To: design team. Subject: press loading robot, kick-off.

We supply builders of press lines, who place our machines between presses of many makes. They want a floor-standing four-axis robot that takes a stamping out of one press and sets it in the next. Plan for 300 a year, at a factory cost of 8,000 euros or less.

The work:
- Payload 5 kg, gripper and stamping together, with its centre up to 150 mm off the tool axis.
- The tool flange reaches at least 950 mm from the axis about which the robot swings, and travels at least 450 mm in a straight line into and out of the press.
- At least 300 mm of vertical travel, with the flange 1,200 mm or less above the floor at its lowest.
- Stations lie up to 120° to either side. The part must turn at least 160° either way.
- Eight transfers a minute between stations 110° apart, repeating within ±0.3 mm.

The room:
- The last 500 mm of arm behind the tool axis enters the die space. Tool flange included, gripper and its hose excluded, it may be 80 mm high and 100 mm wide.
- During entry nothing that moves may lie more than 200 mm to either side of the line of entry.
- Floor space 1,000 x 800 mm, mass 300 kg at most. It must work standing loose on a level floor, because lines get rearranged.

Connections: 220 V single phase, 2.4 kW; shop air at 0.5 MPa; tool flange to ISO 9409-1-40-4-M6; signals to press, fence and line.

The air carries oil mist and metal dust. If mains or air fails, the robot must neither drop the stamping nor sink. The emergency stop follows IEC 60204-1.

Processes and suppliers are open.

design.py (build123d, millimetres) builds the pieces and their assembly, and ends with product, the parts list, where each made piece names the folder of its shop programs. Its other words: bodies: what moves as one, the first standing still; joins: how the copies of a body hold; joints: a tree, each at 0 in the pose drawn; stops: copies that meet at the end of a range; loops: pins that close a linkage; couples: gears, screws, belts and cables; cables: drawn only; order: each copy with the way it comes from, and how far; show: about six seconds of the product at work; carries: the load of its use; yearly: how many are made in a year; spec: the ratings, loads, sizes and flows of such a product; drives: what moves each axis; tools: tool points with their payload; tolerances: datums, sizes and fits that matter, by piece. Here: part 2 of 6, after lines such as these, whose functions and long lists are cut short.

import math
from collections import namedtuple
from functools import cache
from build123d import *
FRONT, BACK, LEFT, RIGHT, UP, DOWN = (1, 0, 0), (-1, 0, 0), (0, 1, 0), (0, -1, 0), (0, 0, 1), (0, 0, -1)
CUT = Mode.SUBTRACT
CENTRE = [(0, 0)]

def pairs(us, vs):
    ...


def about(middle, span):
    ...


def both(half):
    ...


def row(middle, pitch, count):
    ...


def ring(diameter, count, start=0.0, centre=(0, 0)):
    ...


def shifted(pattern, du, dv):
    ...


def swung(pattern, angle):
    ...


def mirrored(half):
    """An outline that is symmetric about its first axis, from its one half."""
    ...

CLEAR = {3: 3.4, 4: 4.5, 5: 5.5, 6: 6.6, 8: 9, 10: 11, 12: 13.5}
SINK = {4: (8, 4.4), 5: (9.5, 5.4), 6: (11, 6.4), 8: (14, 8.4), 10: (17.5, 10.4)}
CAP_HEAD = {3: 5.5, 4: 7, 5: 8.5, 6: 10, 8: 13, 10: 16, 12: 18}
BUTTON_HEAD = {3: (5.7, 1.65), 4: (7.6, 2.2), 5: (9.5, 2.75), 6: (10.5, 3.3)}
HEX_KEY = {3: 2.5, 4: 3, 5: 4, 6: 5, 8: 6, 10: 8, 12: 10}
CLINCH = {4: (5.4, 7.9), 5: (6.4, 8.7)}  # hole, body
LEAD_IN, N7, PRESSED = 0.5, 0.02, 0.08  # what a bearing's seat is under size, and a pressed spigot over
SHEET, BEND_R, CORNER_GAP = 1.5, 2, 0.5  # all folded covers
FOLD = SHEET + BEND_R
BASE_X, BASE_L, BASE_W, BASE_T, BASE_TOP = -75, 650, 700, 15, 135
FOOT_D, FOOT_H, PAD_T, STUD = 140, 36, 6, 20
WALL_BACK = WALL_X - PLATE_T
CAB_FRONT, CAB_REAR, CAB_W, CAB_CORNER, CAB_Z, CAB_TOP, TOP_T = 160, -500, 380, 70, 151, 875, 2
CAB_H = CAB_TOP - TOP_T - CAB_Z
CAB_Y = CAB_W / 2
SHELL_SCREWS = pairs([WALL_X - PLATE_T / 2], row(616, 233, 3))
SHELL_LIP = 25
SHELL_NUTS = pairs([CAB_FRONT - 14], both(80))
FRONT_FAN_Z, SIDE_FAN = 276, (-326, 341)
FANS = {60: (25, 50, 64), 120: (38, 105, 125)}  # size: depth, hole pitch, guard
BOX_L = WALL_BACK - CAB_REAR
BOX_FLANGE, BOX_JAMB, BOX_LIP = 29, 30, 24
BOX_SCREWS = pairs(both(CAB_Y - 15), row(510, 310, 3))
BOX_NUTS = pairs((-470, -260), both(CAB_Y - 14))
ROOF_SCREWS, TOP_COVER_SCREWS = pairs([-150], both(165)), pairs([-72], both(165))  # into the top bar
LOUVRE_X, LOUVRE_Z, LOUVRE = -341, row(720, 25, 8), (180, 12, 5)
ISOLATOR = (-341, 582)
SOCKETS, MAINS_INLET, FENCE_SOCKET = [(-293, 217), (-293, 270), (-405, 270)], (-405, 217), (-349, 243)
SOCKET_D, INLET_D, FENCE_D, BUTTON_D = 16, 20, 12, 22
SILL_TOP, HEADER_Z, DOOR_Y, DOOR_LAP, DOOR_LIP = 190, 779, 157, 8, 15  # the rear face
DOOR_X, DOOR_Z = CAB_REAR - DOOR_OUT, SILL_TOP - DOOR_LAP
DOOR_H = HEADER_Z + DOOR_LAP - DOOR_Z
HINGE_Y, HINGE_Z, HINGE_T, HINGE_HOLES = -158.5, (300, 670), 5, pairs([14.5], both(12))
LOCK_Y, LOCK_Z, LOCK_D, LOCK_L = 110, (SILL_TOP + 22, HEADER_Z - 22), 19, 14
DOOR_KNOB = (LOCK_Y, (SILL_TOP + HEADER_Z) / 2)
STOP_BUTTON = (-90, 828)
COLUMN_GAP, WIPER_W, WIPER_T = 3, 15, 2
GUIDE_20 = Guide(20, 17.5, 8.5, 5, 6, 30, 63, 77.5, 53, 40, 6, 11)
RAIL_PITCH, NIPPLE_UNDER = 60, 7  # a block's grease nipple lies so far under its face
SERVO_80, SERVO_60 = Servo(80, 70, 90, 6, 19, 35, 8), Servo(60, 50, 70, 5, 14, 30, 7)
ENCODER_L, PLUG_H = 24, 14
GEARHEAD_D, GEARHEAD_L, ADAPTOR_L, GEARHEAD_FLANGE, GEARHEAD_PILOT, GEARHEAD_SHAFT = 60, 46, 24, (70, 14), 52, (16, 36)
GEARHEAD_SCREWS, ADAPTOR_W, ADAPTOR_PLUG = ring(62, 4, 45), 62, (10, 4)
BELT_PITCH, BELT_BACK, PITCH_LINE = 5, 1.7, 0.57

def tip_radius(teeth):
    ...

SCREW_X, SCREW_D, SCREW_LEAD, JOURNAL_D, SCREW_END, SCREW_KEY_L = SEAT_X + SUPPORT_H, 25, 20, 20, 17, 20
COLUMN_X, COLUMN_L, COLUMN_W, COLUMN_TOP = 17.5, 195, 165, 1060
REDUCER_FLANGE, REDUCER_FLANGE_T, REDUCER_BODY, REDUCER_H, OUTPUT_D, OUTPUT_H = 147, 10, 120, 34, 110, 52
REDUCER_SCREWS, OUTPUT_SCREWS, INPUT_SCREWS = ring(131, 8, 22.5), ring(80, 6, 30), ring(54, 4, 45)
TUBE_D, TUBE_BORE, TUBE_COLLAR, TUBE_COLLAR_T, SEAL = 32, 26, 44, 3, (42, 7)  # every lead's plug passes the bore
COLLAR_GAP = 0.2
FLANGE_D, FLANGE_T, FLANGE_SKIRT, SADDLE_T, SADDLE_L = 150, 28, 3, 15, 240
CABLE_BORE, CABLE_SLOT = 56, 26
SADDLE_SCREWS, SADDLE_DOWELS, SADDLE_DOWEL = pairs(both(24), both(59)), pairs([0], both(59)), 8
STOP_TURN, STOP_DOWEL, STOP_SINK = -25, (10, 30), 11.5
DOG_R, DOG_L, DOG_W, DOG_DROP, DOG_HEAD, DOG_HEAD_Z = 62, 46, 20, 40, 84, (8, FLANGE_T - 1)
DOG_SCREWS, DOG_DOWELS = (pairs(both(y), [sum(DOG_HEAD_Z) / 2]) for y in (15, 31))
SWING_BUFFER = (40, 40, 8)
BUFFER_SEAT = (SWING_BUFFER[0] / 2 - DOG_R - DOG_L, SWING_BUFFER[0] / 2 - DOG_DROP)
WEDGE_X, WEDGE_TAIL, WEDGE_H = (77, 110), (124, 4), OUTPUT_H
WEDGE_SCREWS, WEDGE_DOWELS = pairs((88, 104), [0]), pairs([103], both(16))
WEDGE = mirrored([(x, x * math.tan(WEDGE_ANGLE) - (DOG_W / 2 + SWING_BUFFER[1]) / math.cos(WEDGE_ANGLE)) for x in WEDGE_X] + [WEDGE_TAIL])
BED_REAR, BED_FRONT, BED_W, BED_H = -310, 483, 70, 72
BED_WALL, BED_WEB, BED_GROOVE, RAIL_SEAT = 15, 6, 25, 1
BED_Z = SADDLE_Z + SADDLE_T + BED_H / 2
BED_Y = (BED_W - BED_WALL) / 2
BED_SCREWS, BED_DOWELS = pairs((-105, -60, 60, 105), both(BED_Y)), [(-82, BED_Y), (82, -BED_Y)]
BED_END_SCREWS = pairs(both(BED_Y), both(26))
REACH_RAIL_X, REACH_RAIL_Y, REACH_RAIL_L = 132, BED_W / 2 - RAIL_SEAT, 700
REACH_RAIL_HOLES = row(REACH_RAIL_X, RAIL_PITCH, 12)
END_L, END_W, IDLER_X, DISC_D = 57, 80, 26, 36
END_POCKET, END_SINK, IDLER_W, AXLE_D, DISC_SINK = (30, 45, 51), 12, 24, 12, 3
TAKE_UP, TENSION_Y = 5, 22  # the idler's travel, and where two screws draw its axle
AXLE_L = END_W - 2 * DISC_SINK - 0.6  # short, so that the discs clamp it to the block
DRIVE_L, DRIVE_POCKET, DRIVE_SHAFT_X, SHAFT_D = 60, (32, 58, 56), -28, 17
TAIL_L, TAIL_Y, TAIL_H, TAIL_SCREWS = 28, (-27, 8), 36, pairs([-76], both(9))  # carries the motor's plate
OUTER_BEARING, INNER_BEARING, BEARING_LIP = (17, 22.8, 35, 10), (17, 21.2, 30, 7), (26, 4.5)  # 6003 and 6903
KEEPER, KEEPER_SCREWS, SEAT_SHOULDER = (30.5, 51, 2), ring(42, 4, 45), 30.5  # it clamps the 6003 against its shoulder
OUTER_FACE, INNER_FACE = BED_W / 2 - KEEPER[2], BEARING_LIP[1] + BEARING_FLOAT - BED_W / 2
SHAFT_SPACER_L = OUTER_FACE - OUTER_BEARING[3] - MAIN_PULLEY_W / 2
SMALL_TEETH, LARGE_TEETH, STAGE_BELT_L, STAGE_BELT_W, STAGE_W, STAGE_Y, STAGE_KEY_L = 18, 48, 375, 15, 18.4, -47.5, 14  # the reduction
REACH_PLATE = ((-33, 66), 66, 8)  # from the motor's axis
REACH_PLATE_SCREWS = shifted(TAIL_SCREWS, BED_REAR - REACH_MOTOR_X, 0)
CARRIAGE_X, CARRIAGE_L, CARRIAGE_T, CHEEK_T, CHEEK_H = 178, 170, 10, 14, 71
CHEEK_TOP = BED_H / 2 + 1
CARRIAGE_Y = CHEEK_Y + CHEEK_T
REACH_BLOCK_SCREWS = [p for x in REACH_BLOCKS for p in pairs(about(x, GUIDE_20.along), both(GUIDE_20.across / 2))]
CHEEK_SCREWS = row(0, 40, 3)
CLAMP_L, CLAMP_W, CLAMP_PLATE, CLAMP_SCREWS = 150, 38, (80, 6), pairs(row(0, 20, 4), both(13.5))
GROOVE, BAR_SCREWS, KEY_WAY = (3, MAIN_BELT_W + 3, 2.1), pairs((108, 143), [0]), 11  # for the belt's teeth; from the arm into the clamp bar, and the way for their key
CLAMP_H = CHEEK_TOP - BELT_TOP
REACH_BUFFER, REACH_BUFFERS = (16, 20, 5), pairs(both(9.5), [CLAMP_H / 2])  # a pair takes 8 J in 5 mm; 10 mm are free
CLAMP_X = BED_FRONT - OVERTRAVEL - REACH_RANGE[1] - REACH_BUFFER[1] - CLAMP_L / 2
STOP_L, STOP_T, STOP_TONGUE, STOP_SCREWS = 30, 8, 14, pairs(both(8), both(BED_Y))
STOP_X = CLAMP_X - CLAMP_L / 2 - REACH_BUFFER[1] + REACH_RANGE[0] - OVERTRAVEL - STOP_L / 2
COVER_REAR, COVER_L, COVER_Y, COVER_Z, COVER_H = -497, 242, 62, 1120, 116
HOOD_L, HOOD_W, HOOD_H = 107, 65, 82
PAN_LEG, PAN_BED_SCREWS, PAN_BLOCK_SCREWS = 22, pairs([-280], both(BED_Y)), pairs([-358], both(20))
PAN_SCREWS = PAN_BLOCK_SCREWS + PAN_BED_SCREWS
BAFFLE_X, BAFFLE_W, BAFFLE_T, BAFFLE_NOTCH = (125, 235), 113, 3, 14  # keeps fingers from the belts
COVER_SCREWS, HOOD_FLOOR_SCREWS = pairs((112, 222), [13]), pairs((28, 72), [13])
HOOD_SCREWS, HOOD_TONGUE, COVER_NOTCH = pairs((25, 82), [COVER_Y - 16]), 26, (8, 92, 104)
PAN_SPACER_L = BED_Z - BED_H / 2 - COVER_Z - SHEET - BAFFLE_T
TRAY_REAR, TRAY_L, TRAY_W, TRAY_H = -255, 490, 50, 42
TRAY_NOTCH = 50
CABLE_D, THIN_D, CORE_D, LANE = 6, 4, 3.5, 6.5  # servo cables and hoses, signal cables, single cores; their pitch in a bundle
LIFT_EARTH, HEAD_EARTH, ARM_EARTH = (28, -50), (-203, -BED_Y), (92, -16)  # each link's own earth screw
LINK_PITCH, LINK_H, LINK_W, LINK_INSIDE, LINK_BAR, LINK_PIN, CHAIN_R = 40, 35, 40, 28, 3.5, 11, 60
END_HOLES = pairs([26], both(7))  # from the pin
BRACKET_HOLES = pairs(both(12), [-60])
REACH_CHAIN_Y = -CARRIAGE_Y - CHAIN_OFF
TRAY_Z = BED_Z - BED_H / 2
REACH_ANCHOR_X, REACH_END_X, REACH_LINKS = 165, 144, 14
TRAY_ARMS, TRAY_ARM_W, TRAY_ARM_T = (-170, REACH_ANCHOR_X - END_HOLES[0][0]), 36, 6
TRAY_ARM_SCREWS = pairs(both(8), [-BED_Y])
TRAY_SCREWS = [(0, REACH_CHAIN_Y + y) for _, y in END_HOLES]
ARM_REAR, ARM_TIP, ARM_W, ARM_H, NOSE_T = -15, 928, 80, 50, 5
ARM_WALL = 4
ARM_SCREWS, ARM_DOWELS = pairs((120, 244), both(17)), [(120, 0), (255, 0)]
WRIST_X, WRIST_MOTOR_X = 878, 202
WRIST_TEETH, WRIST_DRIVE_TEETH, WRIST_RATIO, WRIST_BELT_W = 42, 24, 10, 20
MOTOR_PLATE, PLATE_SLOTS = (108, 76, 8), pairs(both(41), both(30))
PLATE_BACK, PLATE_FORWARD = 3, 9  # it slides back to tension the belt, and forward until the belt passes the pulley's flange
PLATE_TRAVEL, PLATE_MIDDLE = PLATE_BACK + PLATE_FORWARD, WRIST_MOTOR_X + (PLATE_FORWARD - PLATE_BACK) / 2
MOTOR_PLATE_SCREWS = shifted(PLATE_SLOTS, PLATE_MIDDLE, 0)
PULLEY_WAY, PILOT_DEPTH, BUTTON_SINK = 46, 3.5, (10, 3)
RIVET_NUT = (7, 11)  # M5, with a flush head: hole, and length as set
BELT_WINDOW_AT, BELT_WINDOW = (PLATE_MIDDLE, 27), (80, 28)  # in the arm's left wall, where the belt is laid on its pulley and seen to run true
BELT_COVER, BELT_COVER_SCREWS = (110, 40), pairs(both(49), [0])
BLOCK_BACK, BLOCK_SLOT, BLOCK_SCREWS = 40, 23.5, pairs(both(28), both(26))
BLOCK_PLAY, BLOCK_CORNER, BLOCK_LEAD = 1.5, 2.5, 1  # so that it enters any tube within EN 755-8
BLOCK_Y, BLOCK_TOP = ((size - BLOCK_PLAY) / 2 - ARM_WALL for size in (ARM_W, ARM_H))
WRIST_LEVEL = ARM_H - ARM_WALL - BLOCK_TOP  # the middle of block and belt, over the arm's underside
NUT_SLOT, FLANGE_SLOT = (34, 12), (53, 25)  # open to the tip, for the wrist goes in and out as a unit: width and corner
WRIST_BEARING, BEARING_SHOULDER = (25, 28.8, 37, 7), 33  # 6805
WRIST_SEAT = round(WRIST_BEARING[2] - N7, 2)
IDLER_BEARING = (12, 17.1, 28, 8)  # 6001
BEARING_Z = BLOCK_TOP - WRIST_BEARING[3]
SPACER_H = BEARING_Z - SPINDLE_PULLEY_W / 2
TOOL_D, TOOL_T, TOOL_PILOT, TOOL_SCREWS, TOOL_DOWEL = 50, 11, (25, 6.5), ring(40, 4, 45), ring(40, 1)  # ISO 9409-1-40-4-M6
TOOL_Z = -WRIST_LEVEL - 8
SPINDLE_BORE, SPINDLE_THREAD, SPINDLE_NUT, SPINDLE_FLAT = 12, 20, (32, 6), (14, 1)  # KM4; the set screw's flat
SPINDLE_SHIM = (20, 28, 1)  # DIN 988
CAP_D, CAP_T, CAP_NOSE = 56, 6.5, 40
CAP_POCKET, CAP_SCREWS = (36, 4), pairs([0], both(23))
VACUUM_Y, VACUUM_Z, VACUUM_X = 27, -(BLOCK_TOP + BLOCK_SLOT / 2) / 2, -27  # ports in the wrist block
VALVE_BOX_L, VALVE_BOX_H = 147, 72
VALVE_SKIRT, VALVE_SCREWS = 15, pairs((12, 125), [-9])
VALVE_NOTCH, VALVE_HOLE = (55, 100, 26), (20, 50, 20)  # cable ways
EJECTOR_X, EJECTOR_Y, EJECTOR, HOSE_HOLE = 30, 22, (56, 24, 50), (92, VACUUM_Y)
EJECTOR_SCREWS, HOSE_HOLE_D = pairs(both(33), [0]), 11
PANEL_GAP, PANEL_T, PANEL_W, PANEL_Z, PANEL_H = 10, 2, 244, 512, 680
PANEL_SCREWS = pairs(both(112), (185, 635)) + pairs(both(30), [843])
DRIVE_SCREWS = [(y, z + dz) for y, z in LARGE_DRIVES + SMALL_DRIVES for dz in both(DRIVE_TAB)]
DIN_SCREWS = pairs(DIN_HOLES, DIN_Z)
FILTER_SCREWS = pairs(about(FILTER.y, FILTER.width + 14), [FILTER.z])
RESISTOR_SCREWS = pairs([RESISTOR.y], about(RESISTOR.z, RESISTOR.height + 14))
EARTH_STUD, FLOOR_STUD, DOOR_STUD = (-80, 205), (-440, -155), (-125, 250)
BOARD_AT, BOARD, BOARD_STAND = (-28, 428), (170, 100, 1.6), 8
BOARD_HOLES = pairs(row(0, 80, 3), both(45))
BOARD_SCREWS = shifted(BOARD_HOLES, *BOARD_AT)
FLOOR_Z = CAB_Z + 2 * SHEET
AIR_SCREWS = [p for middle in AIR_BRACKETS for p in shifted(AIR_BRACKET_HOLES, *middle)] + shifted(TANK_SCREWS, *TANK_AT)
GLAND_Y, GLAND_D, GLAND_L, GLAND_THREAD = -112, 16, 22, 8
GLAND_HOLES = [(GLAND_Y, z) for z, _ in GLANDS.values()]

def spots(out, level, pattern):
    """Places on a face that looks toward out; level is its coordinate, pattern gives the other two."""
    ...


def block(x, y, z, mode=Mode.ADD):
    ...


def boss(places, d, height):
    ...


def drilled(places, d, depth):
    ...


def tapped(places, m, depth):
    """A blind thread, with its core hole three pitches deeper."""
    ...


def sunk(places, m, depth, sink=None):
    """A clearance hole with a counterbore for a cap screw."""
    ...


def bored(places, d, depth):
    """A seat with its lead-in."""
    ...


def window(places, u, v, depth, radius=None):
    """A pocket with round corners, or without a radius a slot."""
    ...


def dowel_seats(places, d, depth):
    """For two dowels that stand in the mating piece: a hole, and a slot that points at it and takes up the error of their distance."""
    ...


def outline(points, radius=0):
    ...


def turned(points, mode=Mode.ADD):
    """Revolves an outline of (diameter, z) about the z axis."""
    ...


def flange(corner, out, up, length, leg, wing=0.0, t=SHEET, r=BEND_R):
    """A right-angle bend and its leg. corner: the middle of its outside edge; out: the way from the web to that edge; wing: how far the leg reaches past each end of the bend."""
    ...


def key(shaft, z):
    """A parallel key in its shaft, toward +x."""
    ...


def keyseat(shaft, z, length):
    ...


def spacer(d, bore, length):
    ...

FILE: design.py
def make_swing_flange():
    """Its flat for the dog looks toward -x."""
    with BuildPart() as part:
        turned([(0, -FLANGE_SKIRT), (FLANGE_D - 16, -FLANGE_SKIRT), (FLANGE_D, 5), (FLANGE_D, FLANGE_T - 1), (FLANGE_D - 2, FLANGE_T), (0, FLANGE_T)])
        block((-FLANGE_D, -DOG_R), both(FLANGE_D / 2), (-FLANGE_SKIRT, FLANGE_T), CUT)
        bored(spots(DOWN, -FLANGE_SKIRT, CENTRE), OUTPUT_D, FLANGE_SKIRT)
        bored(spots(DOWN, 0, CENTRE), TUBE_COLLAR, TUBE_COLLAR_T + COLLAR_GAP)
        drilled(spots(UP, FLANGE_T, CENTRE), TUBE_D + 4, FLANGE_T)
        bored(spots(UP, FLANGE_T, CENTRE), CABLE_BORE, FLANGE_T - 10)
        sunk(spots(UP, FLANGE_T, swung(OUTPUT_SCREWS, -STOP_TURN)), 8, FLANGE_T)
        tapped(spots(UP, FLANGE_T, swung(SADDLE_SCREWS, -STOP_TURN)), 8, 16)
        drilled(spots(UP, FLANGE_T, swung(SADDLE_DOWELS, -STOP_TURN)), SADDLE_DOWEL, 12)
        tapped(spots(BACK, -DOG_R, DOG_SCREWS), 8, 18)
        drilled(spots(BACK, -DOG_R, DOG_DOWELS), STOP_DOWEL[0], STOP_DOWEL[1] / 2)
    return part.part


def make_swing_dog():
    """Its origin is the swing flange's; its head passes over the wedge."""
    neck, crown = DOG_HEAD_Z
    half = [(DOG_W / 2, -DOG_DROP), (DOG_W / 2, neck), (DOG_HEAD / 2, neck), (DOG_HEAD / 2, crown)]
    with BuildPart() as dog:
        with BuildSketch(Plane.YZ.offset(-DOG_R)) as shape:
            add(outline(half + [(-y, z) for y, z in reversed(half)]))
            fillet(shape.vertices().filter_by(lambda v: abs(v.X) < DOG_W / 2 + 1 and v.Y > 0), 7.5)
            chamfer(shape.vertices().filter_by(lambda v: abs(v.X) > DOG_HEAD / 2 - 1), 2)
        extrude(amount=-DOG_L)
        sunk(spots(BACK, -DOG_R - DOG_L, DOG_SCREWS), 8, DOG_L, STOP_SINK)
        drilled(spots(FRONT, -DOG_R, DOG_DOWELS), STOP_DOWEL[0], STOP_DOWEL[1] / 2 + 1)
        drilled(spots(LEFT, DOG_W / 2, [BUFFER_SEAT]), SWING_BUFFER[2], DOG_W)
    return dog.part


def make_swing_stop():
    """Its origin lies on the swing axis; each flank meets a buffer squarely."""
    with BuildPart() as stop:
        extrude(outline(WEDGE, 1.5), amount=WEDGE_H, dir=UP)
        sunk(spots(UP, WEDGE_H, WEDGE_SCREWS), 8, WEDGE_H, STOP_SINK)
        drilled(spots(DOWN, 0, WEDGE_DOWELS), STOP_DOWEL[0], STOP_DOWEL[1] / 2 + 1)
    return stop.part


def make_saddle():
    with BuildPart() as saddle:
        with BuildSketch() as plan:
            RectangleRounded(SADDLE_L, BED_W, 5)
            Circle(FLANGE_D / 2)
            fillet(plan.vertices().filter_by(lambda v: abs(v.X) < FLANGE_D / 2 and abs(v.Y) > 1), 12)
            Circle(CABLE_BORE / 2, mode=CUT)
            Rectangle(SADDLE_L, CABLE_SLOT, align=(Align.MAX, Align.CENTER), mode=CUT)
        extrude(amount=SADDLE_T)
        sunk(spots(UP, SADDLE_T, SADDLE_SCREWS), 8, SADDLE_T)
        sunk(spots(DOWN, 0, BED_SCREWS), 6, SADDLE_T)
        dowel_seats(spots(UP, SADDLE_T, SADDLE_DOWELS), SADDLE_DOWEL, SADDLE_T)
        dowel_seats(spots(UP, SADDLE_T, BED_DOWELS), 8, SADDLE_T)
    return saddle.part


# ---------------------------------------------------------------- reach module


def bed_section():
    """An open groove for the belt's working run, and a closed room for its return."""
    inside, room = BED_W - 2 * BED_WALL, BED_H - BED_GROOVE - 2 * BED_WEB
    with BuildSketch() as section:
        RectangleRounded(BED_W, BED_H, 1.5)
        with Locations((0, BED_H / 2)):
            RectangleRounded(inside, 2 * BED_GROOVE, 2, mode=CUT)
        with Locations((0, BED_WEB + (room - BED_H) / 2)):
            RectangleRounded(inside, room, 2, mode=CUT)
    return section.sketch


def make_bed():
    with BuildPart() as bed:
        extrude(Plane.YZ.offset(BED_REAR) * bed_section(), amount=BED_FRONT - BED_REAR)
        for side in (LEFT, RIGHT):
            block((BED_REAR, BED_FRONT), (side[1] * REACH_RAIL_Y, side[1] * BED_W), (-GUIDE_20.rail_w / 2, GUIDE_20.rail_w / 2 + 2), CUT)
            drilled(spots(side, side[1] * REACH_RAIL_Y, pairs(REACH_RAIL_HOLES, [0])), 5, BED_WALL + 3)
        tapped(spots(FRONT, BED_FRONT, BED_END_SCREWS) + spots(BACK, BED_REAR, BED_END_SCREWS), 6, 17)
        tapped(spots(DOWN, -BED_H / 2, BED_SCREWS), 6, 14)
        tapped(spots(DOWN, -BED_H / 2, PAN_BED_SCREWS + [p for x in TRAY_ARMS for p in shifted(TRAY_ARM_SCREWS, x, 0)]), 5, 13)
        tapped(spots(DOWN, -BED_H / 2, [HEAD_EARTH]), 4, 8)
        drilled(spots(DOWN, -BED_H / 2, BED_DOWELS), 8, 12)
        tapped(spots(UP, BED_H / 2, shifted(STOP_SCREWS, STOP_X, 0)), 5, 12)
    return bed.part


def make_end_block():
    with BuildPart() as end:
        block((0, END_L), both(END_W / 2), both(BED_H / 2))
        chamfer(end.edges().filter_by(Axis.X), 2)
        window(spots(BACK, 0, CENTRE), *END_POCKET, 7.5)
        sunk(spots(FRONT, END_L, BED_END_SCREWS), 6, END_L, END_SINK)
        sunk(spots(FRONT, END_L, pairs(both(TENSION_Y), [0])), 5, END_L - IDLER_X)
        window(spots(LEFT, END_W / 2, [(IDLER_X, 0)]), AXLE_D + 0.1 + TAKE_UP + 2, AXLE_D + 0.1, END_W)
        for side in (LEFT, RIGHT):
            window(spots(side, side[1] * END_W / 2, [(IDLER_X, 0)]), DISC_D + 0.5 + TAKE_UP, DISC_D + 0.5, DISC_SINK)
    return end.part


def chamfered_bar(d, start, end):
    turned([(0, start), (d - 2 * LEAD_IN, start), (d, start + LEAD_IN), (d, end - LEAD_IN), (d - 2 * LEAD_IN, end), (0, end)])


def make_idler_axle(d=AXLE_D):
    with BuildPart() as axle:
        chamfered_bar(d, *both(AXLE_L / 2))
        tapped(spots(UP, AXLE_L / 2, CENTRE) + spots(DOWN, -AXLE_L / 2, CENTRE), 5, 8)
        drilled(spots(FRONT, d / 2, pairs([0], both(TENSION_Y))), 5, d)
    return axle.part


def make_idler_disc():
    with BuildPart() as disc:
        top = DISC_SINK + 1
        turned([(CLEAR[5], 0), (DISC_D, 0), (DISC_D, top - 1), (DISC_D - 2, top), (CLEAR[5], top)])
    return disc.part


def make_idler_spacer():
    return spacer(AXLE_D + 4, AXLE_D + 0.2, IDLER_W - 2 * IDLER_BEARING[3])


DRIVE_SEATS = [bearing[2] for bearing in (OUTER_BEARING, INNER_BEARING)]  # H7, for the inner rings are pressed on the shaft
SHAFT_ENDS = INNER_FACE, -STAGE_Y + STAGE_KEY_L / 2 + 2


def make_drive_block():
    """It closes round the belt's pulley; both bearing seats are bored from its right side."""
    shaft, seat = (spots(RIGHT, -y, [(DRIVE_SHAFT_X, 0)]) for y in (BED_W / 2, OUTER_FACE))
    with BuildPart() as part:
        block((-DRIVE_L, 0), both(BED_W / 2), both(BED_H / 2))
        block((-DRIVE_L - TAIL_L, -DRIVE_L), TAIL_Y, both(TAIL_H / 2))
        window(spots(FRONT, 0, CENTRE), *DRIVE_POCKET, 7.5)
        sunk(spots(BACK, -DRIVE_L, BED_END_SCREWS), 6, DRIVE_L)
        drilled(shaft, KEEPER[1] + 1, KEEPER[2])
        bored(seat, DRIVE_SEATS[0], OUTER_BEARING[3])
        drilled(shaft, SEAT_SHOULDER, BED_W / 2)
        drilled(shaft, DRIVE_SEATS[1], BED_W - BEARING_LIP[1])
        drilled(shaft, BEARING_LIP[0], BED_W)
        tapped(spots(RIGHT, -OUTER_FACE, shifted(KEEPER_SCREWS, DRIVE_SHAFT_X, 0)), 4, 9)
        tapped(spots(RIGHT, TAIL_Y[0], TAIL_SCREWS), 6, 14)
        tapped(spots(DOWN, -BED_H / 2, shifted(PAN_BLOCK_SCREWS, -BED_REAR, 0)), 5, 11)
        drilled(spots(UP, BED_H / 2, [(DRIVE_SHAFT_X, 0)]), CLEAR[6], BED_H / 2)  # way to the pulley's set screw
    return part.part


def make_drive_shaft():
    """Its origin is the middle of the belt's pulley; +z is to the right."""
    with BuildPart() as shaft:
        chamfered_bar(SHAFT_D, *SHAFT_ENDS)
        keyseat(SHAFT_D, 0, SCREW_KEY_L)
        keyseat(SHAFT_D, -STAGE_Y, STAGE_KEY_L)
    return shaft.part


def make_shaft_spacer():
    return spacer(SHAFT_D + 4, SHAFT_D + 0.1, SHAFT_SPACER_L)


def make_pulley_spacer():
    return spacer(SHAFT_D + 4, SHAFT_D + 0.1, round(-STAGE_Y - STAGE_W / 2 - OUTER_FACE, 1))


def make_bearing_keeper():
    bore, d, t = KEEPER
    with BuildPart() as keeper:
        boss(spots(UP, 0, CENTRE), d, t)
        drilled(spots(UP, t, CENTRE), bore, t)
        drilled(spots(UP, t, KEEPER_SCREWS), CLEAR[4], t)
    return keeper.part


def make_reach_plate():
    (rear, front), width, t = REACH_PLATE
    with BuildPart() as plate:
        with BuildSketch():
            with Locations(((rear + front) / 2, 0)):
                RectangleRounded(front - rear, width, 3)
        extrude(amount=t)
        bored(spots(DOWN, 0, CENTRE), SERVO_60.pilot, t)
        drilled(spots(DOWN, 0, ring(SERVO_60.circle, 4, 45)), 5, t)
        window(spots(UP, t, REACH_PLATE_SCREWS), CLEAR[6] + TAKE_UP, CLEAR[6], t)  # slots that tension the belt
    return plate.part


def make_rear_stop():
    with BuildPart() as stop:
        block(both(STOP_L / 2), both(BED_W / 2), (0, STOP_T))
        block(both(STOP_L / 2), both(BED_W / 2 - BED_WALL - 0.5), (-STOP_TONGUE, 0))
        sunk(spots(UP, STOP_T, STOP_SCREWS), 5, STOP_T)
    return stop.part


def make_cheek():
    """The right cheek; the left one is the same, turned end for end."""
    with BuildPart() as cheek:
        block(both(CARRIAGE_L / 2), (-CHEEK_T, 0), (CHEEK_TOP - CHEEK_H, CHEEK_TOP))
        sunk(spots(RIGHT, -CHEEK_T, REACH_BLOCK_SCREWS), 6, CHEEK_T)
        holes = [(REACH_END_X - END_HOLES[0][0] - CARRIAGE_X + x, TRAY_Z + SHEET + 2 * CHAIN_R + z - BED_Z) for x, z in BRACKET_HOLES]
        drilled(spots(RIGHT, -CHEEK_T, holes), 5, CHEEK_T)
        tapped(spots(UP, CHEEK_TOP, pairs(CHEEK_SCREWS, [-CHEEK_T / 2])), 5, 13)
    return cheek.part


def make_carriage_plate():
    with BuildPart() as plate:
        block(both(CARRIAGE_L / 2), both(CARRIAGE_Y), (0, CARRIAGE_T))
        sunk(spots(UP, CARRIAGE_T, pairs(CHEEK_SCREWS, both(CARRIAGE_Y - CHEEK_T / 2))), 5, CARRIAGE_T)
        drilled(spots(UP, CARRIAGE_T, shifted(BAR_SCREWS, -CARRIAGE_X, 0)), CLEAR[6], CARRIAGE_T)
        drilled(spots(UP, CARRIAGE_T, shifted(ARM_SCREWS, -CARRIAGE_X, 0)), 6, CARRIAGE_T)
        drilled(spots(UP, CARRIAGE_T, shifted(ARM_DOWELS, -CARRIAGE_X, 0)), 5, CARRIAGE_T)
    return plate.part


def make_clamp_bar():
    """With its two screws out, the carriage runs off it, and the belt is changed in the open groove."""
    with BuildPart() as bar:
        block(both(CLAMP_L / 2), both(CLAMP_W / 2), (0, CLAMP_H))
        sunk(spots(UP, CLAMP_H, CLAMP_SCREWS), 4, CLAMP_H)
        drilled(spots(UP, CLAMP_H, shifted(BAR_SCREWS, -CLAMP_X, 0)), 6, CLAMP_H)
        tapped(spots(FRONT, CLAMP_L / 2, REACH_BUFFERS) + spots(BACK, -CLAMP_L / 2, REACH_BUFFERS), REACH_BUFFER[2], 10)
    return bar.part


GROOVES = row(0, BELT_PITCH, CLAMP_PLATE[0] // BELT_PITCH)


def make_clamp_plate():
    """It holds each end of the belt by eight teeth."""
    length, t = CLAMP_PLATE
    with BuildPart() as plate:
        block(both(length / 2), both(CLAMP_W / 2), (-t, 0))
        window(spots(UP, 0, pairs(GROOVES, [0])), *GROOVE)
        drilled(spots(UP, 0, CLAMP_SCREWS), 4, t)
    return plate.part


def make_tray_arm():
    with BuildPart() as arm:
        extrude(outline(pairs([-TRAY_ARM_W / 2], (REACH_CHAIN_Y - TRAY_W / 2 + 2, 8 - BED_Y)) + pairs([TRAY_ARM_W / 2], (8 - BED_Y, REACH_CHAIN_Y - TRAY_W / 2 + 2)), 3), amount=TRAY_ARM_T, dir=DOWN)
        drilled(spots(UP, 0, TRAY_ARM_SCREWS), CLEAR[5], TRAY_ARM_T)
        drilled(spots(UP, 0, TRAY_SCREWS), 5, TRAY_ARM_T)
    return arm.part


def make_tray():
    with BuildPart() as tray:
        block((0, TRAY_L), both(TRAY_W / 2 - FOLD), (0, SHEET))
        flange((TRAY_L / 2, -TRAY_W / 2, 0), RIGHT, UP, TRAY_L, TRAY_H)
        flange(((TRAY_L + TRAY_NOTCH) / 2, TRAY_W / 2, 0), LEFT, UP, TRAY_L - TRAY_NOTCH, TRAY_H)
        block((0, TRAY_NOTCH), (TRAY_W / 2 - FOLD - 2, TRAY_W / 2), (0, SHEET), CUT)  # relief
        drilled(spots(UP, SHEET, [(x - TRAY_REAR, y) for x in TRAY_ARMS for _, y in END_HOLES]), CLEAR[5], SHEET)
    return tray.part


def make_drive_pan():
    half = COVER_Y - SHEET
    with BuildPart() as pan:
        block((FOLD, COVER_L), both(half - FOLD), (0, SHEET))
        for side in (LEFT, RIGHT):
            flange(((COVER_L + FOLD) / 2, side[1] * half, 0), side, UP, COVER_L - FOLD, PAN_LEG)
            drilled(spots(side, side[1] * half, COVER_SCREWS + HOOD_FLOOR_SCREWS * (side == LEFT)), CLINCH[4][0], SHEET)
        drilled(spots(UP, SHEET, shifted(PAN_SCREWS, -COVER_REAR, 0)), CLEAR[5], SHEET)
    return pan.part


def make_baffle():
    """Its origin is the drive cover's; its foot also stiffens the pan."""
    (rear, front), bed = BAFFLE_X, TRAY_Z - COVER_Z
    with BuildPart() as baffle:
        block((rear, front - 2 * BAFFLE_T), both(BAFFLE_W / 2), (SHEET, SHEET + BAFFLE_T))
        flange((front, 0, SHEET), FRONT, UP, BAFFLE_W, COVER_H - 2 * SHEET - 1, t=BAFFLE_T, r=BAFFLE_T)
        block((front - BAFFLE_T, front), both(BED_W / 2 + 1), (bed - 1, COVER_H), CUT)
        block((front - BAFFLE_T, front), about(LANE, BAFFLE_NOTCH), (bed - SADDLE_T, bed), CUT)
        drilled(spots(UP, SHEET + BAFFLE_T, shifted(PAN_SCREWS, -COVER_REAR, 0)), CLEAR[5], BAFFLE_T)
    return baffle.part


def make_pan_spacer():
    return spacer(12, CLEAR[5], PAN_SPACER_L)


def make_drive_cover():
    start, end, height = COVER_NOTCH
    with BuildPart() as cover:
        block((FOLD, COVER_L), both(COVER_Y - FOLD), (COVER_H - SHEET, COVER_H))
        flange((0, 0, COVER_H), BACK, DOWN, 2 * (COVER_Y - FOLD), COVER_H, wing=BEND_R - CORNER_GAP)
        for side in (LEFT, RIGHT):
            flange(((COVER_L + FOLD) / 2, side[1] * COVER_Y, COVER_H), side, DOWN, COVER_L - FOLD, COVER_H)
            block((0.5, FOLD), (side[1] * COVER_Y, side[1] * (COVER_Y - SHEET)), (0, COVER_H - FOLD - 1))
            drilled(spots(side, side[1] * COVER_Y, COVER_SCREWS), CLEAR[4], SHEET)
        block((start, end), (COVER_Y - SHEET, COVER_Y), (0, height), CUT)
        drilled(spots(UP, COVER_H, HOOD_SCREWS), CLINCH[4][0], SHEET)
    return cover.part


def make_motor_hood():
    """Its origin is the rear corner of its top, at the side of the drive cover."""
    with BuildPart() as hood:
        block((FOLD, HOOD_L - FOLD), (0, HOOD_W - FOLD), (-SHEET, 0))
        block((FOLD + 3, HOOD_L - FOLD - 3), (-HOOD_TONGUE, 0), (-SHEET, 0))
        flange((HOOD_L / 2, HOOD_W, 0), LEFT, DOWN, HOOD_L - 2 * FOLD, HOOD_H, wing=BEND_R - CORNER_GAP)
        for x, side in ((0, BACK), (HOOD_L, FRONT)):
            flange((x, (HOOD_W - FOLD) / 2, 0), side, DOWN, HOOD_W - FOLD, HOOD_H)
            block((x, x - side[0] * SHEET), (HOOD_W - FOLD, HOOD_W - 0.5), (-HOOD_H, -FOLD - 1))
        drilled(spots(UP, 0, shifted(HOOD_SCREWS, 0, -COVER_Y)), CLEAR[4], SHEET)
    return hood.part


def make_hood_floor():
    """Its origin is the drive cover's."""
    top, (start, end, _) = COVER_H + 2 * SHEET - HOOD_H, COVER_NOTCH
    with BuildPart() as floor:
        block((SHEET, HOOD_L - SHEET), (COVER_Y + FOLD + 1, COVER_Y + HOOD_W - SHEET), (top - SHEET, top))
        block((start + 1, end - 1), (COVER_Y - SHEET + FOLD, COVER_Y + FOLD + 1), (top - SHEET, top))
        flange(((start + end) / 2, COVER_Y - SHEET, top), RIGHT, DOWN, end - start - 2, top - FOLD)
        drilled(spots(LEFT, COVER_Y, HOOD_FLOOR_SCREWS), CLEAR[4], SHEET)
    return floor.part

# ---------------------------------------------------------------- arm and wrist


def make_arm():
    """Its origin lies in its underside, over the swing axis as drawn."""
    with BuildPart() as arm:
        with BuildSketch(Plane.YZ.offset(ARM_REAR)):
            with Locations((0, ARM_H / 2)):
                RectangleRounded(ARM_W, ARM_H, 1)
                Rectangle(ARM_W - 2 * ARM_WALL, ARM_H - 2 * ARM_WALL, mode=CUT)
        extrude(amount=ARM_TIP - NOSE_T - ARM_REAR)
        drilled(spots(DOWN, 0, ARM_SCREWS + BAR_SCREWS), CLEAR[6], ARM_WALL)
        dowel_seats(spots(DOWN, 0, ARM_DOWELS), 5, ARM_WALL)
        drilled(spots(UP, ARM_H, ARM_SCREWS + BAR_SCREWS), KEY_WAY, ARM_WALL)
        drilled(spots(UP, ARM_H, [HOSE_HOLE]), HOSE_HOLE_D, ARM_WALL)
        window(spots(UP, ARM_H, [(PLATE_MIDDLE, 0)]), PULLEY_WAY + PLATE_TRAVEL, PULLEY_WAY, ARM_WALL)
        window(spots(LEFT, ARM_W / 2, [BELT_WINDOW_AT]), *BELT_WINDOW, ARM_WALL, 8)
        drilled(spots(LEFT, ARM_W / 2, shifted(BELT_COVER_SCREWS, *BELT_WINDOW_AT)), 4, ARM_WALL)
        for way, level, (width, corner) in ((UP, ARM_H, NUT_SLOT), (DOWN, 0, FLANGE_SLOT)):
            window(spots(way, level, [(ARM_TIP, 0)]), 2 * (ARM_TIP - WRIST_X) + width, width, ARM_WALL, corner)
        bored(spots(UP, ARM_H, MOTOR_PLATE_SCREWS), RIVET_NUT[0], ARM_WALL)
        drilled(spots(UP, ARM_H, shifted(BLOCK_SCREWS, WRIST_X, 0)), CLEAR[5], ARM_WALL)
        drilled(spots(UP, ARM_H, shifted(EJECTOR_SCREWS, EJECTOR_X, EJECTOR_Y) + shifted(CAP_SCREWS, WRIST_X, 0) + [ARM_EARTH]), 4, ARM_WALL)
        for side in (LEFT, RIGHT):
            drilled(spots(side, side[1] * ARM_W / 2, shifted(VALVE_SCREWS, ARM_REAR, ARM_H)), 4, ARM_WALL)
        drilled(spots(LEFT, ARM_W / 2, [(WRIST_X + VACUUM_X, WRIST_LEVEL + VACUUM_Z)]), 10.5, ARM_WALL)
    return arm.part


def make_belt_cover():
    with BuildPart() as cover:
        with BuildSketch():
            RectangleRounded(*BELT_COVER, 5)
        extrude(amount=SHEET)
        drilled(spots(UP, SHEET, BELT_COVER_SCREWS), CLEAR[4], SHEET)
    return cover.part


SLOT_END, SLOT_CORNER = round(tip_radius(WRIST_TEETH) + 7), 5.5  # the slot's corners clear the pulley's flanges


def make_wrist_block():
    """Its origin lies on the wrist axis, in the middle of the belt; its screws draw it up against the arm's top wall."""
    nose = ARM_TIP - WRIST_X
    with BuildPart() as part:
        block((nose - NOSE_T, nose), both(ARM_W / 2), (-WRIST_LEVEL, ARM_H - WRIST_LEVEL))
        fillet(part.edges().filter_by(Axis.X), 1)
        with BuildSketch(Plane.YZ.offset(-BLOCK_BACK)):
            RectangleRounded(2 * BLOCK_Y, 2 * BLOCK_TOP, BLOCK_CORNER)
        extrude(amount=BLOCK_BACK + nose - NOSE_T)
        chamfer(part.edges().group_by(Axis.X)[0], BLOCK_LEAD)
        with BuildSketch(Plane.XZ):
            with Locations((-BLOCK_BACK, 0)):
                RectangleRounded(2 * (BLOCK_BACK + SLOT_END), BLOCK_SLOT, SLOT_CORNER)
        extrude(amount=ARM_W / 2, both=True, mode=CUT)
        drilled(spots(UP, BLOCK_TOP, CENTRE), BEARING_SHOULDER, ARM_H)
        bored(spots(UP, BLOCK_TOP, CENTRE) + spots(DOWN, -BLOCK_TOP, CENTRE), WRIST_SEAT, WRIST_BEARING[3])
        drilled(spots(UP, BLOCK_TOP, BLOCK_SCREWS), 5, BLOCK_TOP)
        for port in spots(BACK, -BLOCK_BACK, [(VACUUM_Y, VACUUM_Z)]), spots(LEFT, BLOCK_Y, [(VACUUM_X, VACUUM_Z)]):
            drilled(port, 5, 5.5)
        drilled(spots(BACK, -BLOCK_BACK, [(VACUUM_Y, VACUUM_Z)]), 4.2, BLOCK_BACK + VACUUM_X + 3)
        drilled(spots(LEFT, BLOCK_Y, [(VACUUM_X, VACUUM_Z)]), 4.2, BLOCK_Y - VACUUM_Y + 3)
    return part.part


SPINDLE_SEAT = BEARING_Z + WRIST_BEARING[3]
SPINDLE_TOP = SPINDLE_SEAT + SPINDLE_SHIM[2] + SPINDLE_NUT[1]


def make_spindle():
    """It slides through bearings, spacers and pulley, and its nut clamps them."""
    d = WRIST_BEARING[0]
    with BuildPart() as spindle:
        turned([(0, TOOL_Z), (TOOL_D - 1, TOOL_Z), (TOOL_D, TOOL_Z + 0.5), (TOOL_D, TOOL_Z + TOOL_T), (d + 3.5, TOOL_Z + TOOL_T), (d + 3.5, -SPINDLE_SEAT), (d, -SPINDLE_SEAT),
                (d, SPINDLE_SEAT - 2), (d - 1, SPINDLE_SEAT - 1.5), (SPINDLE_THREAD, SPINDLE_SEAT - 1.5), (SPINDLE_THREAD, SPINDLE_TOP - 0.7), (SPINDLE_THREAD - 1.4, SPINDLE_TOP), (0, SPINDLE_TOP)])
        drilled(spots(UP, SPINDLE_TOP, CENTRE), SPINDLE_BORE, SPINDLE_TOP - TOOL_Z)
        bored(spots(DOWN, TOOL_Z, CENTRE), *TOOL_PILOT)
        drilled(spots(DOWN, TOOL_Z, TOOL_SCREWS + TOOL_DOWEL), 6, TOOL_T)
        block((-d, SPINDLE_FLAT[1] - d / 2), both(d / 2), both(SPINDLE_FLAT[0] / 2), CUT)
    return spindle.part


def make_spindle_spacer(height=SPACER_H):
    """Each pair is ground to the measured block and pulley, so that the bearings run without play."""
    with BuildPart() as part:
        boss(spots(UP, 0, CENTRE), WRIST_BEARING[0] + 3.6, height)
        drilled(spots(UP, height, CENTRE), WRIST_BEARING[0] + 0.1, height)
    return part.part


def make_wrist_cap():
    """It covers the spindle's nut and the slot that leads to it."""
    with BuildPart() as cap:
        with BuildSketch() as plan:
            Circle(CAP_D / 2)
            Rectangle(ARM_TIP - NOSE_T - WRIST_X, CAP_NOSE, align=(Align.MIN, Align.CENTER))
            fillet(plan.vertices().filter_by(lambda v: 0 < v.X < CAP_D / 2 and abs(v.Y) > 1), 6)
        extrude(amount=CAP_T)
        drilled(spots(DOWN, 0, CENTRE), *CAP_POCKET)
        drilled(spots(UP, CAP_T, CENTRE), SPINDLE_BORE + 2, CAP_T)
        drilled(spots(UP, CAP_T, CAP_SCREWS), CLEAR[4], CAP_T)
    return cap.part


def make_motor_plate():
    length, width, t = MOTOR_PLATE
    with BuildPart() as plate:
        with BuildSketch() as plan:
            RectangleRounded(length, width, 6)
            with Locations((BAR_SCREWS[1][0] + PLATE_BACK - WRIST_MOTOR_X, 0)):
                Circle(KEY_WAY - 2, mode=CUT)  # clears the plug over the clamp bar's screw
            fillet(plan.vertices().filter_by(lambda v: abs(v.Y) < KEY_WAY), 2)
        extrude(amount=t)
        bored(spots(UP, t, CENTRE), GEARHEAD_PILOT, PILOT_DEPTH)
        drilled(spots(UP, t, CENTRE), PULLEY_WAY, t)
        drilled(spots(DOWN, 0, GEARHEAD_SCREWS), CLEAR[5], t)
        drilled(spots(DOWN, 0, GEARHEAD_SCREWS), *BUTTON_SINK)
        window(spots(UP, t, PLATE_SLOTS), CLEAR[5] + PLATE_TRAVEL, CLEAR[5], t)
    return plate.part


def make_valve_box():
    """Its origin is the middle of the arm's rear top edge."""
    half, top, (start, end, height) = ARM_W / 2 + SHEET, VALVE_BOX_H, VALVE_NOTCH
    with BuildPart() as box:
        block((FOLD, VALVE_BOX_L - FOLD), both(half - FOLD), (top - SHEET, top))
        for x, side in ((0, BACK), (VALVE_BOX_L, FRONT)):
            flange((x, 0, top), side, DOWN, 2 * (half - FOLD), top - 0.5, wing=BEND_R - CORNER_GAP)
        for side in (LEFT, RIGHT):
            flange((VALVE_BOX_L / 2, side[1] * half, top), side, DOWN, VALVE_BOX_L - 2 * FOLD, top + VALVE_SKIRT, wing=FOLD - 0.5)
            drilled(spots(side, side[1] * half, VALVE_SCREWS), CLEAR[4], SHEET)
        window(spots(RIGHT, -half, [((start + end) / 2, -VALVE_SKIRT)]), end - start, 2 * (height + VALVE_SKIRT), SHEET, 8)
        drilled(spots(FRONT, VALVE_BOX_L, [VALVE_HOLE[:2]]), VALVE_HOLE[2], SHEET)
    return box.part


# ---------------------------------------------------------------- cabinet


def cabinet_plan(rear, inset=0.0):
    """The cabinet's outline from above, with its two cut corners rounded by the bends."""
    along = CAB_CORNER + inset * math.tan(math.radians(22.5))
    with BuildSketch() as plan:
        add(outline(mirrored([(rear, CAB_Y - inset), (CAB_FRONT - along, CAB_Y - inset), (CAB_FRONT - inset, CAB_Y - along)])))
        fillet(plan.vertices().filter_by(lambda v: v.X > 0), FOLD - inset)
    return plan.sketch


def fan_holes(places, size):
    drilled(places, size - 3, SHEET)
    drilled([place * Pos(u, v) for place in places for u, v in pairs(both(FANS[size][1] / 2), both(FANS[size][1] / 2))], CLEAR[4], SHEET)


def make_shell():
    lip = 2 * (CAB_Y - CAB_CORNER) - 40
    with BuildPart() as shell:
        extrude(cabinet_plan(WALL_BACK + 0.5), amount=CAB_H, dir=UP)
        extrude(cabinet_plan(WALL_BACK, SHEET), amount=CAB_H, dir=UP, mode=CUT)
        block((CAB_FRONT - SHEET, CAB_FRONT), both(lip / 2), (CAB_H - FOLD, CAB_H), CUT)
        for y in both(lip / 2 + 0.75):
            block((CAB_FRONT - SHEET, CAB_FRONT), about(y, 1.5), (CAB_H - FOLD - 1, CAB_H), CUT)  # reliefs
        flange((CAB_FRONT, 0, CAB_H), UP, BACK, lip, SHELL_LIP)
        drilled(spots(UP, CAB_H, SHELL_NUTS), CLINCH[5][0], SHEET)
        fan_holes(spots(FRONT, CAB_FRONT, [(0, FRONT_FAN_Z - CAB_Z)]), 60)
        for side in (LEFT, RIGHT):
            drilled(spots(side, side[1] * CAB_Y, shifted(SHELL_SCREWS, 0, -CAB_Z)), CLEAR[5], SHEET)
    return shell.part


TOP_SEAM = COLUMN_X - COLUMN_L / 2 - COLUMN_GAP  # so that both halves of the top come off with the head in place


def make_top_cover():
    with BuildPart() as cover:
        extrude(cabinet_plan(TOP_SEAM + CORNER_GAP), amount=TOP_T, dir=UP)
        window(spots(UP, TOP_T, [(TOP_SEAM, 0)]), 2 * (COLUMN_L + 2 * COLUMN_GAP), COLUMN_W + 2 * COLUMN_GAP, TOP_T, 5)
        drilled(spots(UP, TOP_T, SHELL_NUTS + TOP_COVER_SCREWS), CLEAR[5], TOP_T)
    return cover.part


def make_roof():
    with BuildPart() as roof:
        block((CAB_REAR, TOP_SEAM), both(CAB_Y), (0, TOP_T))
        fillet(roof.edges().filter_by(Axis.Z).group_by(Axis.X)[0], FOLD)
        drilled(spots(UP, TOP_T, BOX_NUTS + ROOF_SCREWS), CLEAR[5], TOP_T)
    return roof.part


def make_wiper():
    """It is slit at the rear, to pass the column."""
    with BuildPart() as wiper:
        with BuildSketch():
            RectangleRounded(COLUMN_L + 2 * WIPER_W, COLUMN_W + 2 * WIPER_W, 10)
            RectangleRounded(COLUMN_L + 0.4, COLUMN_W + 0.4, 3, mode=CUT)
            Rectangle(COLUMN_L, 1, align=(Align.MAX, Align.CENTER), mode=CUT)
        extrude(amount=WIPER_T)
    return wiper.part


def box_side(side):
    """A side of the electrical box: a pan whose outer face is y = 0, with its origin at the front bottom corner."""
    inward, s = tuple(-v for v in side), side[1]
    block((FOLD - BOX_L, -FOLD), (0, -s * SHEET), (FOLD, CAB_H - FOLD))
    flange((0, 0, CAB_H / 2), FRONT, inward, CAB_H - 2 * FOLD, BOX_FLANGE)
    flange((-BOX_L, 0, CAB_H / 2), BACK, inward, CAB_H - 2 * FOLD, BOX_JAMB)
    flange((-BOX_L / 2, 0, CAB_H), UP, inward, BOX_L - 2 * FOLD, BOX_LIP)
    flange((-BOX_L / 2, 0, 0), DOWN, inward, BOX_L - 2 * FOLD, BOX_LIP)
    drilled(spots(FRONT, 0, [(y - s * CAB_Y, z - CAB_Z) for y, z in BOX_SCREWS if y * s > 0]), CLINCH[5][0], SHEET)
    drilled(spots(UP, CAB_H, [(x - WALL_BACK, y - s * CAB_Y) for x, y in BOX_NUTS if y * s > 0]), CLINCH[5][0], SHEET)


def hinge_screws(side):
    """The screws of the hinges' leaves: side -1 on the jamb, 1 on the door."""
    return [(HINGE_Y + side * y, middle + z) for middle in HINGE_Z for y, z in HINGE_HOLES]


def make_fan_side():
    with BuildPart() as side:
        box_side(RIGHT)
        fan_holes(spots(RIGHT, 0, shifted([SIDE_FAN], -WALL_BACK, -CAB_Z)), 120)
        drilled(spots(BACK, -BOX_L, shifted(hinge_screws(-1), CAB_Y, -CAB_Z)), CLINCH[5][0], SHEET)
    return side.part


def louvre_hood():
    """The room under a louvre's outer face, which opens downward."""
    length, width, height = LOUVRE
    with BuildPart() as hood:
        extrude(Plane.YZ * outline([(-SHEET, -width / 2), (height, -width / 2), (0, width / 2), (-SHEET, width / 2)]), amount=length / 2, both=True)
        extrude(outline([(-length / 2, -SHEET), (length / 2, -SHEET), (length / 2, 0), (length / 2 - height, height), (height - length / 2, height), (-length / 2, 0)]),
                amount=width, both=True, mode=Mode.INTERSECT)
    return hood.part


def make_vent_side():
    hood = louvre_hood()
    with BuildPart() as side:
        box_side(LEFT)
        for pattern, d in ((SOCKETS, SOCKET_D), ([MAINS_INLET], INLET_D), ([FENCE_SOCKET], FENCE_D), ([ISOLATOR], BUTTON_D)):
            drilled(spots(LEFT, 0, shifted(pattern, -WALL_BACK, -CAB_Z)), d + 0.5, SHEET)
        for y, mode in ((0, Mode.ADD), (-SHEET, CUT)):
            with Locations(*[(LOUVRE_X - WALL_BACK, y, z - CAB_Z) for z in LOUVRE_Z]):
                add(hood, mode=mode)
    return side.part


def make_box_floor():
    """Its origin is the middle of its front edge, on top; its rear edge is turned up as the door's sill."""
    rear, half = SHEET - BOX_L, CAB_Y - FOLD - 0.5
    with BuildPart() as floor:
        block((rear + FOLD, -FOLD), both(half), (-SHEET, 0))
        flange((rear, 0, -SHEET), BACK, UP, 2 * half, SILL_TOP - FLOOR_Z + SHEET)
        drilled(spots(UP, 0, shifted([FLOOR_STUD], -WALL_BACK, 0)), 6, SHEET)
    return floor.part


def make_header():
    with BuildPart() as header:
        block((0, SHEET), both(CAB_Y - FOLD - 0.5), (0, CAB_Z + CAB_H - 0.5 - HEADER_Z))
        drilled(spots(BACK, 0, shifted([STOP_BUTTON], 0, -HEADER_Z)), BUTTON_D + 0.5, SHEET)
    return header.part


def make_door():
    lip = DOOR_H - 2 * DOOR_LAP - 6
    with BuildPart() as door:
        block((0, SHEET), both(DOOR_Y - FOLD - 1), (0, DOOR_H))
        block((0, SHEET), both(DOOR_Y - FOLD), about(DOOR_H / 2, lip))
        for side in (LEFT, RIGHT):
            flange((0, side[1] * DOOR_Y, DOOR_H / 2), side, FRONT, lip, DOOR_LIP)
        drilled(spots(BACK, 0, shifted(hinge_screws(1) + AIR_SCREWS, 0, -DOOR_Z)), CLINCH[5][0], SHEET)
        drilled(spots(BACK, 0, shifted(GLAND_HOLES, 0, -DOOR_Z)), GLAND_D + 0.5, SHEET)
        drilled(spots(BACK, 0, shifted(pairs([LOCK_Y], LOCK_Z), 0, -DOOR_Z)), LOCK_D + 0.5, SHEET)
        drilled(spots(BACK, 0, shifted([DOOR_STUD], 0, -DOOR_Z)), 6, SHEET)
        drilled(spots(BACK, 0, shifted([DOOR_KNOB], 0, -DOOR_Z)), CLEAR[4], SHEET)
    return door.part


PANEL_NUTS = DRIVE_SCREWS + DIN_SCREWS + FILTER_SCREWS + RESISTOR_SCREWS


def make_panel():
    with BuildPart() as panel:
        with BuildSketch(Plane.YZ):
            RectangleRounded(PANEL_W, PANEL_H, 4)
        extrude(amount=PANEL_T)
        for pattern, d in ((PANEL_SCREWS, CLEAR[6]), (PANEL_NUTS, CLINCH[4][0]), (BOARD_SCREWS, 4.2), ([EARTH_STUD], 6)):
            drilled(spots(BACK, 0, shifted(pattern, 0, -PANEL_Z)), d, PANEL_T)
    return panel.part


def make_panel_spacer():
    return spacer(14, CLEAR[6], PANEL_GAP)


def make_interface_board():
    length, width, t = BOARD
    with BuildPart() as board:
        with BuildSketch():
            Rectangle(length, width)
        extrude(amount=t)
        drilled(spots(UP, t, BOARD_HOLES), 3.2, t)
    return board.part


# ---------------------------------------------------------------- bought parts


def hexagon(flats, z, mode=Mode.ADD):
    with BuildSketch() as shape:
        RegularPolygon(flats / 2, 6, major_radius=False)
    extrude(Plane.XY.offset(z[0]) * shape.sketch, amount=z[1] - z[0], mode=mode)


def shank(m, length):
    tip = min(0.12 * m, 0.6)
    return [(0, -length), (m - 2 * tip, -length), (m, tip - length), (m, 0)]


@cache
def make_cap_screw(m, length):
    with BuildPart() as screw:
        turned(shank(m, length) + [(CAP_HEAD[m], 0), (CAP_HEAD[m], 0.9 * m), (CAP_HEAD[m] - 0.2 * m, m), (0, m)])
        hexagon(HEX_KEY[m], (0.45 * m, m), CUT)
    return screw.part


@cache
def make_button_screw(m, length):
    d, high = BUTTON_HEAD[m]
    with BuildPart() as screw:
        turned(shank(m, length) + [(d, 0), (d, 0.15 * high), (0.9 * d, 0.4 * high), (0.68 * d, 0.75 * high), (0.4 * d, high), (0, high)])
        hexagon(HEX_KEY[m - 1] if m > 3 else 2, (0.3 * high, high), CUT)
    return screw.part


@cache
def make_set_screw(m, length):
    with BuildPart() as screw:
        turned(shank(m, length) + [(0, 0)])
        hexagon(m / 2, (-0.45 * m, 0), CUT)
    return screw.part


def make_fan_screw():
    with BuildPart() as screw:
        turned([(0, -13), (0.8, -13), (4.2, -9.6), (4.2, 0), (8, 0), (8, 2), (5.2, 3.5), (0, 3.5)])
        block(both(2), both(0.45), (1.6, 3.5), CUT)
        block(both(0.45), both(2), (1.6, 3.5), CUT)
    return screw.part


@cache
def make_nut(m, flats, height):
    with BuildPart() as nut:
        hexagon(flats, (0, height))
        edge = min(0.06 * flats, height / 4)
        turned([(m, 0), (flats, 0), (1.16 * flats, edge), (1.16 * flats, height - edge), (flats, height), (m, height)], Mode.INTERSECT)
    return nut.part


@cache
def make_clinch_nut(m):
    hole, body = CLINCH[m]
    with BuildPart() as nut:
        turned([(m, -0.9), (hole, -0.9), (hole, 0), (body, 0), (body, 2), (m, 2)])
    return nut.part


def make_rivet_nut():
    """As set in the arm's wall."""
    d, length = RIVET_NUT
    with BuildPart() as nut:
        turned([(5.4, -0.1), (d + 0.8, -0.1), (d, -LEAD_IN), (d, -ARM_WALL), (d + 2, -ARM_WALL), (d + 2, -ARM_WALL - 1.2), (d, -ARM_WALL - 1.2), (d, -length), (5, -length), (5, -ARM_WALL - 1), (5.4, -ARM_WALL - 1)])
    return nut.part


@cache
def make_dowel(d, length):
    with BuildPart() as pin:
        turned([(0, 0), (d - 1.2, 0), (d, 0.6), (d, length - 0.6), (d - 1.2, length), (0, length)])
    return pin.part


@cache
def make_ring(bore, d, height):
    with BuildPart() as part:
        turned([(bore, 0), (d, 0), (d, height), (bore, height)])
    return part.part


def make_earth_stud():
    with BuildPart() as stud:
        turned([(0, 0), (6, 0), (6, 15.4), (4.8, 16), (0, 16)])
    return stud.part


def make_inner_ring(bearing):
    bore, race, _, width = bearing
    return make_ring(bore, race, width)


def make_outer_ring(bearing):
    _, race, d, width = bearing
    with BuildPart() as part:
        turned([(race + 2, 0), (d, 0), (d, width), (race + 2, width), (race + 2, width - 0.3), (race + 0.1, width - 0.3), (race + 0.1, 0.3), (race + 2, 0.3)])
    return part.part


def make_foot():
    with BuildPart() as foot:
        with BuildSketch(Plane.XZ):
            with BuildLine():
                Polyline((FOOT_D / 2 - 8, FOOT_H - 13), (24, FOOT_H), (STUD / 2, FOOT_H), (STUD / 2, FOOT_H - 22), (0, FOOT_H - 22), (0, PAD_T + 2),
                         (FOOT_D / 2 - 5, PAD_T + 2), (FOOT_D / 2 - 5, 3), (FOOT_D / 2, 3), (FOOT_D / 2, FOOT_H - 22))
                RadiusArc((FOOT_D / 2, FOOT_H - 22), (FOOT_D / 2 - 8, FOOT_H - 13), -10)
            make_face()
        revolve(axis=Axis.Z)
    return foot.part


def make_foot_pad():
    with BuildPart() as pad:
        boss(spots(UP, 0, CENTRE), FOOT_D - 10, PAD_T + 2)
    return pad.part


STUD_L = BASE_TOP + 1 - (FOOT_H - 22)


def make_foot_stud():
    with BuildPart() as stud:
        turned(shank(STUD, STUD_L) + [(0, 0)])
        hexagon(10, (-8, 0), CUT)
    return stud.part


def rail_section(guide, play=0.0):
    """Across the rail: x is its height, y its width."""
    w, h = guide.rail_w / 2 + play, guide.rail_h + play
    return outline(mirrored([(-play, w), (0.25 * h, w), (0.4 * h, w - 3), (0.6 * h, w - 3), (0.72 * h, w), (h - 1.5, w), (h, w - 1.5)]))


@cache
def make_rail(guide, length):
    with BuildPart() as rail:
        extrude(rail_section(guide), amount=length / 2, both=True)
        holes = spots(FRONT, guide.rail_h, pairs([0], row(0, RAIL_PITCH, int(length / RAIL_PITCH) + 1)))
        drilled(holes, guide.hole, guide.rail_h)
        drilled(holes, SINK[guide.screw][0], guide.sink)
    return rail.part


def block_holes(guide):
    return pairs(both(guide.across / 2), both(guide.along / 2))


def nipple_seat(guide):
    return spots(UP, guide.length / 2, [(guide.height - NIPPLE_UNDER, 0)])


def steel_end(guide):
    return guide.along / 2 + 7


def astride(guide, z):
    """The part of a block that straddles the rail."""
    block((5, guide.height - 1), both(guide.across / 2 - guide.thread / 2 - 1.5), z)
    extrude(rail_section(guide, 0.03), amount=guide.length, both=True, mode=CUT)


@cache
def make_guide_block(guide):
    with BuildPart() as part:
        block((guide.height - guide.flange, guide.height), both(guide.width / 2), both(steel_end(guide)))
        astride(guide, both(steel_end(guide)))
        drilled(spots(FRONT, guide.height, block_holes(guide)), guide.thread, guide.flange)
    return part.part


@cache
def make_block_cap(guide):
    """It turns the balls round and carries the wiper; its origin is the block's."""
    with BuildPart() as part:
        astride(guide, (steel_end(guide), guide.length / 2))
        drilled(nipple_seat(guide), 6, 7)
    return part.part


def make_grease_nipple():
    with BuildPart() as nipple:
        turned(shank(6, 5) + [(6, 3), (4.6, 5), (4.6, 6.5), (6.5, 8.5), (6.5, 10), (4, 12), (0, 12)])
        hexagon(7, (0, 3))
    return nipple.part


def plug_seats(servo, length):
    """The middles of a servo's power plug and encoder plug."""
    return [(servo.square / 2 + PLUG_H / 2, y, z) for y, z in ((8, ENCODER_L + 14 - length), (-8, 12 - length))]


@cache
def make_servo(servo, length):
    """The stator with its flange on z = 0, brake and encoder behind it, and its plugs on +x."""
    half, holes = servo.square / 2, ring(servo.circle, 4, 45)
    with BuildPart() as motor:
        block(both(half), both(half), (ENCODER_L - length, 0))
        chamfer(motor.edges().filter_by(Axis.Z), 3)
        with BuildSketch(Plane.XY.offset(-servo.flange)):
            with Locations(*[(x + math.copysign(10, x), y + math.copysign(10, y)) for x, y in holes]):
                RectangleRounded(21 + CAP_HEAD[servo.screw] + 1, 21 + CAP_HEAD[servo.screw] + 1, CAP_HEAD[servo.screw] / 2 + 1)
        extrude(amount=-length, mode=CUT)
        boss(spots(DOWN, ENCODER_L - length, CENTRE), servo.square - 2, ENCODER_L)
        fillet(motor.edges().group_by(Axis.Z)[0], 8)
        boss(spots(UP, 0, CENTRE), servo.pilot, 3)
        for x, y, z in plug_seats(servo, length):
            block((half - 6, x + PLUG_H / 2), about(y, 14), about(z, 18))
        drilled(spots(UP, 0, holes), CLEAR[servo.screw], servo.flange)
        turned([(0, 3), (servo.shaft + 0.1, 3), (servo.shaft + 0.1, -12), (half + 0.4, -12), (half + 0.4, ENCODER_L + 6 - length), (0, ENCODER_L + 6 - length)], CUT)
    return motor.part


@cache
def make_rotor(servo, length):
    with BuildPart() as rotor:
        core, back = servo.square / 2, ENCODER_L + 6.1 - length
        turned([(0, servo.reach), (servo.shaft - 1, servo.reach), (servo.shaft, servo.reach - 0.5), (servo.shaft, -12.1), (core, -12.1), (core, back), (0, back)])
        key(servo.shaft, (8, servo.reach - 2))
    return rotor.part


def make_gearhead():
    (d, t), bore = GEARHEAD_FLANGE, GEARHEAD_SHAFT[0] + 0.1
    with BuildPart() as case:
        turned([(bore, 3), (GEARHEAD_PILOT, 3), (GEARHEAD_PILOT, 0), (d - 2, 0), (d, -1), (d, -t), (GEARHEAD_D, -t - 2), (GEARHEAD_D, -GEARHEAD_L),
                (24.2, -GEARHEAD_L), (24.2, -35), (40.2, -35), (40.2, -12), (bore, -12)])
        drilled(spots(UP, 0, GEARHEAD_SCREWS), 5, 11)
    return case.part


ADAPTOR_PORT = spots(LEFT, ADAPTOR_W / 2, [(0, -GEARHEAD_L - ADAPTOR_L / 2)])  # the way to the screw that clamps the motor's shaft
